Subject: Nail scissors for cats, rabbits and small dogs

Hello,

We supply pet shops and would like our own small nail scissors for owners who trim claws at home. We expect to sell 200,000 a year.

The owner holds the animal with one hand and cuts with the other, every two or three weeks, all the claws in one go. The grip must be steady with the thumb and two fingers, and comfortable to the last claw. The owner must see the claw past their own hand, because cutting too far back hurts the animal. The claw must not slip away as the scissors close.

Most claws are about 2 mm thick where they are trimmed, and the thickest are 4 mm. A 4 mm claw should go in with the scissors opened no more than 35 degrees. A 2 mm claw takes about 120 N at the cutting edge, and the hand should not have to give more than 30 N for it. The cut must be clean, without crushing or splitting, and stay so for three years, which is about 1,100 claws.

People will also squeeze on something too hard. A firm squeeze is 60 N, and nothing may bend or crack under it. A handle must not come off under a straight pull of 150 N. No small part may work loose, since a pet could swallow it.

Thumbs and fingers up to 16 mm thick must fit. The scissors go into a flat pouch, so when shut they may be at most 120 mm long and 65 mm wide. They should weigh no more than 25 g. They will be rinsed under the tap and put away damp.

Please propose a design. How it is made, and by whom, is up to you.

Kind regards

## Design

## What the claw and the hand ask for

- **Leverage:** 120 N at the edge from 30 N at the hand needs a ratio of 4 before friction. I aim for 5 or more.
- **Overload:** I take the 60 N squeeze half as high again, 90 N at either loop, with something uncuttable between the edges.
- **Pull:** 150 N along each handle.
- **Wear:** the blades must stay pressed together for about 1,100 cuts, or a claw wedges between them and splits.

## Keeping the claw in place

| Option | Result |
|---|---|
| Straight edges | Only friction holds the claw. At a coefficient of 0.15, a 4 mm claw slides out until it is 2/sin 8.5° = 13.5 mm from the pivot. That fits the pouch, but the cut lands where the claw stops |
| A notch in each blade | The claw is held from both sides where the owner put it. Chosen |

The notch bottoms lie 10.3 mm from the pivot. The thumb pushes about 54 mm from it and the finger 62 mm, so the ratios are about 5.2 and 6.0. At 27° of opening the notch bottoms stand 2 × 10.3 × sin 13.5° − 0.5 = 4.3 mm apart, enough for a 4 mm claw.

Each notch is skewed by 4°, so the two face each other squarely at 8° of opening, part-way through a 2 mm claw. Shut, the edges overlap by 0.5 mm. The line from pivot to notches leans 12° toward the finger side, to bring the claw out from behind the hand.

Both bevels face outward, which puts both edges in the plane where the blades slide. The edge angle is 36°.

## Loops that don't bite the fingers

| Option | Result |
|---|---|
| Steel loops blanked with the blade | Light enough, but a 1.8 mm edge presses the finger 3.6 times as hard as a 6.5 mm one |
| Steel loops 6.5 mm thick | Same shape as the plastic ones, about 6 g, but seven times as dense: over 40 g. Too heavy |
| Plastic loops on steel tangs | Chosen |

The finger opening is 24.8 × 18.2 mm, and the thumb opening is about 19 mm at its narrowest. The second finger lies on an open, curved rest behind the finger loop, with no third hole to thread.

The plastic can't carry the squeeze alone. At the finger handle's mouth, 6.2 × 6.5 mm of plastic would see 90 × 43 / (6.5 × 6.2²/6) = 93 MPa, more than glass-filled polypropylene bears. So each blade runs on into its handle, 20 mm in the thumb handle and 30 mm in the finger handle, whose loop lies further out.

The steel neck is then the critical section. The finger half's is 4.1 mm wide and 1.8 mm thick: 90 × 45 / (1.8 × 4.1²/6) = 800 MPa. Hardened 420 yields at about 1,400 MPa. The thumb half's neck is 4.0 mm wide with a shorter lever, and sees about 670 MPa.

Each tang widens toward its end and has a 2.4 mm hole that fills with plastic. That plug shears on two faces: 150 / (2 × 4.5 mm²) = 17 MPa.

## Keeping the blades pressed together

| Option | Result |
|---|---|
| Plain rivet | At 80 N it stretches by less than 0.001 mm, so the first wear takes the pressure away |
| Screw | Can be tightened, but can also work loose and be swallowed |
| Rivet over a disc spring | Chosen |

The spring washer is 0.25 mm thick and 0.36 mm high when free. Held at 0.26 mm it gives about 80 N, and still about 50 N after 0.04 mm of wear.

The rivet is stepped. Its shoulder seats on the lower blade, which is clamped by the rolled tail. The upper blade turns on a 3.1 mm journal in a 3.2 mm hole. With 90 N at the finger loop the pivot carries 90 × (6.0 + 1) = 630 N. The 2.45 mm shank then sees 630 / 4.7 = 134 MPa in shear, where wire that yields at 300 MPa shears at about 170. The shank also bends at the step; how much of that the seated shoulder takes has to be tested. With no help from it, 630 × 0.9 / 1.44 = 394 MPa is over the yield, so the shank must get thicker unless the shoulder takes the excess.

## Ending the stroke

A bump on the thumb handle meets the finger handle 51.5 mm from the pivot. It lies beside the loops, so a squeeze after the cut passes through it from loop to loop and hardly loads the necks. The fingers open the scissors again, so there is no return spring.

## Materials and making at 200,000 a year

That number pays for dies and moulds.

| Piece | Material | Process | What it asks of the shape |
|---|---|---|---|
| Blades | Stainless steel 420, about 53 HRC | Blanked, hardened, ground, polished | One thickness; rounded inside corners; a notch blanked 0.3 mm shallow, then bevelled by a cone wheel |
| Handles | PP-GF30, red | Moulded over the finished tang | Parting at half height, 3° draft, 1.1 mm edge rounding, shallow recesses against sink, holes from the pins that prop the tangs |
| Rivet | Stainless steel 304 | Cold headed, barrel polished, set in a press | A soft grade and a hollow tail |
| Spring washer | Stainless spring steel 301 | Blanked from hard strip, dished, tumbled | A shallow cone, 0.11 mm |

Handles of ABS would see an estimated 36 to 58 MPa at 90 N, and ABS yields at about 45 MPa, so I take the glass-filled polypropylene. No catalogue parts are needed.

## Putting it together

1. Finish both blades and mould a handle on each.
2. Oil the inner faces and lay the finger half on the thumb half.
3. Lay the washer on, hollow side down, and push the rivet through from above.
4. Roll the tail over. The press goes on to shorten the journal until the washer is flat, and the journal springs back to leave it at about 0.26 mm. The press force has to be trimmed on the first samples.
5. Try the action and the cut.

## Check against the brief

| Target | Verdict |
|---|---|
| 120 × 65 mm shut | Met: 105 × 57 mm |
| 25 g | Met: about 16 g from the volumes |
| 4 mm claw within 35° | Met: about 27° |
| Claw doesn't slip away | Met: at 27° each notch tilts outward by 13.5 − 4 = 9.5°, and its flank lets go only at 90 − 32 = 58° |
| All claws in one go | Missed for a 4 mm claw: over 90 N at the thumb |
| 30 N for a 2 mm claw | Met: 120/5.2 = 23 N at the thumb, about 26 N with friction |
| 16 mm thumb and fingers | Met: 18.2 mm at the tighter loop |
| 60 N squeeze | To be tested. At 90 N the blades' necks and the rivet in shear hold by calculation; still open are the cutting edges, the rivet's bending, and the handles, where the melt joins in a weld line round each loop |
| 150 N pull | Met by calculation: 17 MPa in the plug, which shears at about 40 |
| Clean cut for three years | To be tested |
| Nothing works loose | No threads; the rolled tail is to be tested |
| Claw in view, steady and comfortable grip | To be tested with users |
| Rinsed, put away damp | Stainless steel and polypropylene throughout; to be tested |

Weak spots, of which I accept only the pivot play and the unequal levers:

- **Thick claws:** if the force grows with the section, a 4 mm claw needs about 480 N at the edge and over 90 N at the thumb. It goes in, but has to be trimmed in thin slices near the tip. A firm 60 N squeeze gives only 60 × 5.2 = 312 N, so before release the notches must move nearer the pivot and the loops further from it, to a ratio of 480/60 = 8 plus an allowance for friction, still within 35° and 120 mm. The rivet will then see at least 90 × (8 + 1) / 4.7 = 172 MPa in shear, over the 170 it bears, and must get thicker; the necks will carry more too and have to be worked out again, and the 480 N, which is a guess, has to be checked on 4 mm claws. None of these changes is in the model yet: it still has the notches 10.3 mm from the pivot, the loops at a ratio of about 5.2 and the 2.45 mm rivet shank.
- **Blades that bend:** a claw prising them apart with 40 N opens them by an estimated 0.09 mm, even with the spring holding. This is the main risk to a clean cut. If trial cuts split claws, the blades must get thicker or be set hollow, so that their edges press together; in the model they are flat.
- **Pivot play:** it is 0.1 mm nominally, and I expect 0.07 to 0.22 mm from a stamped hole. The 0.5 mm overlap still lets the edges pass.
- **Unequal levers:** the thumb must push harder than the finger.
- **No guard or opening stop:** the owner judges the depth by eye, and the halves swing right round to 309°. Whether you want a guard and a stop is still for you to answer; neither is in the model.

design.py (build123d, millimetres) builds the pieces and their assembly, and ends with product, the parts list, where each made piece names the folder of its shop programs. Its other words: bodies: what moves as one, the first standing still; joins: how the copies of a body hold; joints: a tree, each at 0 in the pose drawn; holds_by: the pair that keeps a setting, or hand, or load; flexible: thin and springy; stops: copies that meet at the end of a range; order: each copy with the way it comes from, and how far; show: about six seconds of the product at work; set: formed after fitting; yearly: how many are made in a year; spec: the ratings, loads, sizes and flows of such a product.

FILE: design.py
"""Pet claw scissors, shut. Every piece has its origin on the pivot, with z = 0 where the blades meet, but for the washer, whose z = 0 is its underside."""
from functools import cache
from math import radians, sin, tan

from build123d import *


UPPER, LOWER = 1, -1  # the side of z = 0 on which a blade lies
DOWNWARD = (Align.CENTER, Align.CENTER, Align.MAX)

# Blades
BLADE_T, BLADE_EDGE_R = 1.8, 0.3
PIVOT_HOLE = 3.2  # in the upper blade
RIVET_HOLE = 2.5  # in the lower blade
UPPER_BLADE = [(-5.5, -3.2, 14), (13.4, -5.7, 0.5), (14.6, -3, 8), (15, -0.3, 1), (-2.2, 5.2, 17), (-16.2, -2, 14)]
LOWER_BLADE = [(-16.1, 2, 14), (-7.5, -2.2, 22), (13.3, -6, 0.6), (14.4, -3.4, 8), (14.8, -0.7, 1), (-5, 4.4, 40)]
UPPER_TANG = [(-47, -2.2, 2), (-47, -12.1, 2), (-18, -6.3, 30)]  # flares inside the handle
LOWER_TANG = [(-25, 6.8, 10), (-37.7, 11.5, 2), (-37.7, 2.2, 2)]  # flares inside the handle
ANCHOR_D, UPPER_ANCHOR, LOWER_ANCHOR = 2.4, (-40, -6.5), (-32, 5.8)  # holes that the plastic runs through
HEAD_LEAN = 12  # of the line from the pivot to the notches, toward the finger side
NOTCH_AT = 10.3  # from the pivot to the bottom of each notch
NOTCH_R, NOTCH_FLARE, NOTCH_MOUTH_R = 2.4, 32, 0.4  # the round-bottomed V that the die cuts
NOTCH_STOCK = 0.3  # by which the bevel deepens it
NOTCH_SKEW = 4  # so that the notches face each other as they bite
EDGE_ANGLE = 36
BEVEL_R, BEVEL_FLARE = 1.7, 18  # the bevel's foot, a round-bottomed V below the blade
BEVEL_TAPER = 30
EDGE_OVERLAP = 0.5  # at the notch bottoms when shut

# Handles; the fine grain that the mould's etch gives their faces is left smooth
HANDLE_T, DRAFT, EDGE_R = 6.5, 3, 1.1
MOUTH_X, MOUTH_W, MOUTH_R = -17.4, 6.2, 1.6
GAP = 2  # between the straight inner sides
STOP_X, STOP_W, STOP_T = -51.5, 2.4, 4.8  # the bump on the thumb loop that ends the cut
STOP_CORNER_R, STOP_EDGE_R, STOP_DRAFT = 0.6, 0.5, 0.5
THUMB_BACK = [(-58, 2), (-64.1, 5.3), (-67.9, 12.5), (-66.3, 18.3), (-59.9, 23.8), (-50.8, 26.4),
              (-41.8, 23.2), (-36.6, 16.2), (-30.4, 10.4), (-24.7, 8.2)]
THUMB_LOOP = [(-51.7, 3.9), (-44.1, 6.2), (-40, 13.1), (-42.8, 20.4), (-49.8, 23.5), (-60.8, 19.2), (-65, 11.2), (-59.4, 5.7)]
FINGER_BACK = [(-59, 0), (-66.9, -1.9), (-71.9, -6.1), (-75.8, -12.8), (-83, -18.2), (-88.2, -23.2), (-90.4, -28.7)]
FINGER_FRONT = [(-87.6, -29.9), (-83.9, -24.1), (-76, -21.4), (-69.2, -24.3), (-61.5, -25.9),
                (-54.5, -23.2), (-46.9, -17.9), (-32.3, -10.7)]
THUMB_NECK_WAY, FINGER_NECK_WAY, REST_WAY = (1, -0.1), (1, 0.17), (-0.27, -0.96)  # where those curves end up heading
FINGER_LOOP_AT, FINGER_LOOP, FINGER_LOOP_SLANT = (-60.3, -13), (12.4, 9.1), 28
RECESS_DEPTH, RECESS_SLOPE, RECESS_RIM = 0.45, 25, 3.9  # the same recess in the underside
RECESS_TIP_R, RECESS_FLOOR_R, RECESS_TOP_R = 0.6, 1.5, 2.2
THUMB_RECESS = [(-45, 19), (-39.5, 13.5), (-34.5, 9.4), (-29.5, 6.1)]  # outer side, from inside the loop to the tip
FINGER_RECESS = [(-55, -18.5), (-47, -13.9), (-39, -9.6), (-31, -6.1)]
RECESS_RUN_OUT = 6  # of the inner side, further into the loop
SUPPORT_D, UPPER_SUPPORT, LOWER_SUPPORT = 1.6, (-45.8, -9.8), (-36, 6.6)  # holes from the mould's pins under the tangs
MARK_D, MARK_DEPTH = 2.4, 0.1  # left by the retracting pin that holds the upper tang down on its support
POCKET_AT, POCKET, POCKET_SLANT = (-76.3, -17.8), (5, 2.8), 15  # cores out the rest's root from below
POCKET_DEPTH, POCKET_R = 2.2, 0.8

# Pivot: the rivet's shoulder seats on the lower blade; setting shortens the journal until the washer is flat, and it springs back to run free
HEAD_D, HEAD_H, HEAD_RIM, HEAD_R = 5.2, 1.3, 0.4, 0.4
WASHER_T, WASHER_FREE, WASHER_FITTED = 0.25, 0.36, 0.26  # the ring under the head is a disc spring of 80 N
JOURNAL_D, JOURNAL_L = PIVOT_HOLE - 0.1, BLADE_T + WASHER_FITTED
SHANK_D = RIVET_HOLE - 0.05
TAIL_D, TAIL_H, TAIL_R = 3.4, 0.4, 0.3  # the hollow end, rolled over under the lower blade
TAIL_BORE, TAIL_SINK = 1.7, 0.4  # the hollow, and how far it reaches into that blade

FULL_SQUEEZE, TANG_PULL = 90, 150  # newtons
WORKING_ANGLE = 35
WIDEST_ANGLE = 309  # there is no opening stop: the handles meet back to back


def notch_place(side):
    """A frame on the cutting edge at the notch's bottom: y toward the blade's back, z toward its outer face."""
    turned_over = Rot(X=0 if side == UPPER else 180)
    return Rot(Z=-HEAD_LEAN) * turned_over * Pos(NOTCH_AT, -EDGE_OVERLAP / 2) * Rot(Z=-NOTCH_SKEW)


def bevel_place(side):
    """A frame at the middle of the bevel's foot, whose z is the wheel's axis."""
    return notch_place(side) * Rot(X=EDGE_ANGLE) * Pos(Y=-BLADE_T) * Rot(X=BEVEL_TAPER - 90) * Pos(Y=-BEVEL_R)


def bevel_foot():
    """The line from which the bevel rises."""
    with BuildLine() as foot:
        bottom = CenterArc((0, 0), BEVEL_R, 180 - BEVEL_FLARE, 2 * BEVEL_FLARE - 180)
        Line(bottom @ 0 - bottom % 0 * 2 * BEVEL_R, bottom @ 0)
        Line(bottom @ 1, bottom @ 1 + bottom % 1 * 2 * BEVEL_R)
    return foot.wire()


def notched(outline, side, edge):
    """The outline with the notch in the side that follows corner number edge."""
    frame = Plane(notch_place(side))
    a, b = (Vector(p[:2]) for p in outline[edge:edge + 2])
    apex = frame.from_local_coords((0, NOTCH_R / sin(radians(NOTCH_FLARE)) - NOTCH_R - NOTCH_STOCK))
    flanks = [Axis(apex, frame.x_dir * way * tan(radians(NOTCH_FLARE)) - frame.y_dir) for way in (-side, side)]
    first, last = (Axis(a, b - a).intersect(flank) for flank in flanks)
    notch = [(first.X, first.Y, NOTCH_MOUTH_R), (apex.X, apex.Y, NOTCH_R), (last.X, last.Y, NOTCH_MOUTH_R)]
    return outline[:edge + 1] + notch + outline[edge + 1:]


UPPER_OUTLINE = notched(UPPER_BLADE + UPPER_TANG, UPPER, edge=0)
LOWER_OUTLINE = notched(LOWER_BLADE + LOWER_TANG, LOWER, edge=4)


def level(builder, z):
    """The flat face at that height."""
    return min(builder.faces().filter_by(Plane.XY), key=lambda face: abs(face.center().Z - z))


def blade(outline, side, hole, anchor):
    foot = bevel_foot()
    with BuildPart() as part:
        with BuildSketch():
            with BuildLine():
                FilletPolyline([p[:2] for p in outline], radius=[p[2] for p in outline], close=True)
            make_face()
        extrude(amount=BLADE_T, dir=(0, 0, side))
        fillet(level(part, side * BLADE_T).edges(), BLADE_EDGE_R)
        Hole(hole / 2)
        with Locations(anchor):
            Hole(ANCHOR_D / 2)
        with BuildSketch(bevel_place(side)):
            make_face(foot.close().edges())
        extrude(amount=3 * BLADE_T, taper=-BEVEL_TAPER, mode=Mode.SUBTRACT)
    return part.part


@cache
def make_upper_blade():
    return blade(UPPER_OUTLINE, UPPER, PIVOT_HOLE, UPPER_ANCHOR)


@cache
def make_lower_blade():
    """Its notch opens the other way and is bevelled from below"""
    return blade(LOWER_OUTLINE, LOWER, RIVET_HOLE, LOWER_ANCHOR)


def drafted(face, rise, angle):
    """A loft that rises from a curved face, its walls leaning in by the angle."""
    inset, edges = rise * tan(radians(angle)), []
    for edge in face.outer_wire().order_edges():
        n = {GeomType.LINE: 1, GeomType.CIRCLE: 2}.get(edge.geom_type, 60)
        points = [edge @ (k / n) + Vector(0, 0, 1).cross(edge % (k / n)) * inset + (0, 0, rise) for k in range(n + 1)]
        if n == 1:
            edges.append(Edge.make_line(*points))
        elif n == 2:
            edges.append(Edge.make_three_point_arc(*points))
        else:
            edges.append(Edge.make_spline(points, [edge % 0, edge % 1], scale=False))
    return Solid.make_loft([face.outer_wire(), Wire(edges)], ruled=True)


def handle_half(outline, loop, recess_side, recess_y):
    """What lies above the parting: a drafted slab with a recess and a loop, all edges blended."""
    top, floor = HANDLE_T / 2, HANDLE_T / 2 - RECESS_DEPTH
    start, tip = recess_side[0], recess_side[-1]
    with BuildSketch(Plane.XY.offset(floor)) as recess:
        with BuildLine():
            Spline(recess_side)
            Polyline(tip, (tip[0], recess_y), (start[0] - RECESS_RUN_OUT, recess_y), start)
        make_face()
        fillet(recess.vertices(), RECESS_TIP_R)
    with BuildPart() as half:
        add(drafted(outline, top, DRAFT))
        add(drafted(recess.sketch.face(), 1.2 * RECESS_DEPTH, RECESS_SLOPE - 90), mode=Mode.SUBTRACT)
        fillet(level(half, top).inner_wires()[0].edges(), RECESS_TOP_R)
        fillet(level(half, floor).edges(), RECESS_FLOOR_R)
        fillet(level(half, top).outer_wire().edges(), EDGE_R)
        add(drafted(loop, HANDLE_T, -DRAFT), mode=Mode.SUBTRACT)
        fillet(half.edges(Select.NEW).filter_by_position(Axis.Z, top / 2, HANDLE_T), EDGE_R)
    return half.part


@cache
def thumb_grip():
    inner, outer = GAP / 2, GAP / 2 + MOUTH_W
    with BuildSketch() as outline:
        with BuildLine():
            side = Polyline((MOUTH_X, outer), (MOUTH_X, inner), (STOP_X, inner))
            Spline(side @ 1, *THUMB_BACK, side @ 0, tangents=[side % 1, THUMB_NECK_WAY], tangent_scalars=(1, 1))
        make_face()
        fillet(outline.vertices().group_by(Axis.X)[-1], MOUTH_R)
    with BuildSketch() as loop:
        with BuildLine():
            Spline(THUMB_LOOP, periodic=True)
        make_face()
    with BuildPart() as stop:
        with BuildSketch(Plane((STOP_X, -inner))):
            RectangleRounded(STOP_W, GAP + STOP_W, STOP_CORNER_R, align=(Align.CENTER, Align.MIN))
        extrude(amount=STOP_T / 2, taper=STOP_DRAFT)
        fillet(level(stop, STOP_T / 2).edges(), STOP_EDGE_R)
    with BuildPart() as grip:
        add(handle_half(outline.face(), loop.face(), THUMB_RECESS, inner + RECESS_RIM))
        add(stop)
        mirror(about=Plane.XY)
        with Locations((*LOWER_SUPPORT, LOWER * BLADE_T / 2)):
            Cylinder(SUPPORT_D / 2, HANDLE_T, align=DOWNWARD, mode=Mode.SUBTRACT)
    return grip.part


@cache
def finger_grip():
    inner, outer = -GAP / 2, -GAP / 2 - MOUTH_W
    with BuildSketch() as outline:
        with BuildLine():
            side = Polyline((MOUTH_X, outer), (MOUTH_X, inner), (STOP_X, inner))
            back = Spline(side @ 1, *FINGER_BACK, tangents=[side % 1, REST_WAY], tangent_scalars=(1, 1))
            tip = TangentArc(back @ 1, FINGER_FRONT[0], tangent=back % 1)
            Spline(*FINGER_FRONT, side @ 0, tangents=[tip % 1, FINGER_NECK_WAY], tangent_scalars=(1, 1))
        make_face()
        fillet(outline.vertices().group_by(Axis.X)[-1], MOUTH_R)
    with BuildSketch() as loop:
        with Locations(FINGER_LOOP_AT):
            Ellipse(*FINGER_LOOP, rotation=FINGER_LOOP_SLANT)
    with BuildPart() as pocket:
        with BuildSketch(Plane((*POCKET_AT, -HANDLE_T / 2))):
            SlotOverall(*POCKET, rotation=POCKET_SLANT)
        extrude(amount=POCKET_DEPTH, taper=DRAFT)
        fillet(pocket.edges().group_by(Axis.Z)[-1], POCKET_R)
    with BuildPart() as grip:
        add(handle_half(outline.face(), loop.face(), FINGER_RECESS, inner - RECESS_RIM))
        mirror(about=Plane.XY)
        add(pocket, mode=Mode.SUBTRACT)
        with Locations((*UPPER_SUPPORT, UPPER * BLADE_T / 2)):
            Cylinder(SUPPORT_D / 2, HANDLE_T, align=DOWNWARD, mode=Mode.SUBTRACT)
        with Locations((*UPPER_SUPPORT, HANDLE_T / 2 - RECESS_DEPTH)):
            Hole(MARK_D / 2, MARK_DEPTH)
    return grip.part


def make_thumb_handle():
    with BuildPart() as handle:
        add(thumb_grip())
        add(make_lower_blade(), mode=Mode.SUBTRACT)
    return handle.part


def make_finger_handle():
    with BuildPart() as handle:
        add(finger_grip())
        add(make_upper_blade(), mode=Mode.SUBTRACT)
    return handle.part


def make_rivet():
    """As set: the lower blade is clamped between shoulder and tail; the upper one turns on the journal."""
    journal, shank, bore, roll = JOURNAL_D / 2, SHANK_D / 2, TAIL_BORE / 2, -BLADE_T - TAIL_H
    with BuildPart() as rivet:
        with BuildSketch(Plane.XZ) as profile:
            with BuildLine():
                side = Polyline((TAIL_D / 2, -BLADE_T), (shank, -BLADE_T), (shank, 0), (journal, 0), (journal, JOURNAL_L),
                                (HEAD_D / 2, JOURNAL_L), (HEAD_D / 2, JOURNAL_L + HEAD_RIM))
                dome = TangentArc((0, JOURNAL_L + HEAD_H), side @ 1, tangent=(1, 0))
                FilletPolyline(side @ 0, (TAIL_D / 2, roll), (bore, roll), (bore, TAIL_SINK - BLADE_T), (0, TAIL_SINK - BLADE_T),
                               radius=TAIL_R)
                Line((0, TAIL_SINK - BLADE_T), dome @ 0)
            make_face()
            fillet(profile.vertices().sort_by_distance(side @ 1)[0], HEAD_R)
        revolve(axis=Axis.Z)
    return rivet.part


def make_spring_washer():
    """At its free height, so its inner rim is drawn into the head that presses it down."""
    inner, outer = PIVOT_HOLE / 2, HEAD_D / 2
    with BuildPart() as washer:
        with BuildSketch(Plane.XZ):
            Polygon((outer, 0), (outer, WASHER_T), (inner, WASHER_FREE), (inner, WASHER_FREE - WASHER_T), align=None)
        revolve(axis=Axis.Z)
    return washer.part


if __name__ == "__main__":
    lying = Pos(Z=HANDLE_T / 2)
    assembly = Compound(children=[
        lying * make_lower_blade(),  # Lower blade-1
        lying * make_thumb_handle(),  # Thumb handle-1
        lying * make_upper_blade(),  # Upper blade-1
        lying * make_finger_handle(),  # Finger handle-1
        lying * Pos(Z=BLADE_T) * make_spring_washer(),  # Spring washer-1
        lying * make_rivet(),  # Rivet-1
    ])

STEEL, RED = "polished stainless steel", "#f0202c plastic"
product = {
    "name": "Pet claw scissors",
    "yearly": 200000,
    "pieces": {
        "Lower blade": {"folder": "lower_blade", "material": "stainless steel 420", "finish": STEEL},
        "Upper blade": {"folder": "upper_blade", "material": "stainless steel 420", "finish": STEEL},
        "Thumb handle": {"folder": "thumb_handle", "material": "PP-GF30", "finish": RED},
        "Finger handle": {"folder": "finger_handle", "material": "PP-GF30", "finish": RED},
        "Spring washer": {"folder": "spring_washer", "material": "stainless spring steel 301", "finish": STEEL, "flexible": True},
        "Rivet": {"folder": "rivet", "material": "stainless steel 304", "finish": STEEL, "set": True},
    },
    "bodies": {"thumb half": ["Lower blade-1", "Thumb handle-1", "Spring washer-1", "Rivet-1"],
               "finger half": ["Upper blade-1", "Finger handle-1"]},
    "joins": [["Thumb handle-1", "Lower blade-1", "overmould"], ["Finger handle-1", "Upper blade-1", "overmould"],
              ["Rivet-1", "Lower blade-1", "stake"]],
    "joints": [{"name": "open", "type": "hinge", "on": "thumb half", "moves": "finger half", "at": [0, 0, HANDLE_T / 2],
                "axis": [0, 0, 1], "range": [0, WIDEST_ANGLE], "holds_by": ["Spring washer-1", "Upper blade-1"]}],
    "stops": [{"joint": "open", "at": angle, "between": ["Finger handle-1", "Thumb handle-1"]} for angle in (0, WIDEST_ANGLE)],
    "order": [
        {"put": ["Lower blade-1"]},
        {"put": ["Thumb handle-1"], "from": [-1, 0, 0], "travel": 25},  # not pushed on but moulded round the tang
        {"group": "finger half", "steps": [
            {"put": ["Upper blade-1"]},
            {"put": ["Finger handle-1"], "from": [-1, 0, 0], "travel": 34}]},  # not pushed on but moulded round the tang
        {"put": ["@finger half"], "from": [0, 0, 1], "travel": 15},
        {"put": ["Spring washer-1"], "from": [0, 0, 1], "travel": 5},
        {"put": ["Rivet-1"], "from": [0, 0, 1], "travel": 12},
    ],
    "spec": {"size": [105, 60, None], "grams": 20,
             "loads": [{"joint": "open", "newtons": FULL_SQUEEZE},
                       {"on": "Finger handle-1", "newtons": FULL_SQUEEZE, "way": [0, 1, 0], "at": [*FINGER_BACK[0], HANDLE_T / 2]},
                       {"on": "Finger handle-1", "newtons": TANG_PULL, "way": [-1, 0, 0], "at": [*UPPER_ANCHOR, HANDLE_T / 2]}]},
    "show": [{"move": {"open": WORKING_ANGLE}, "seconds": 1.2}, {"move": {"open": 0}, "seconds": 0.8}] * 3,
}
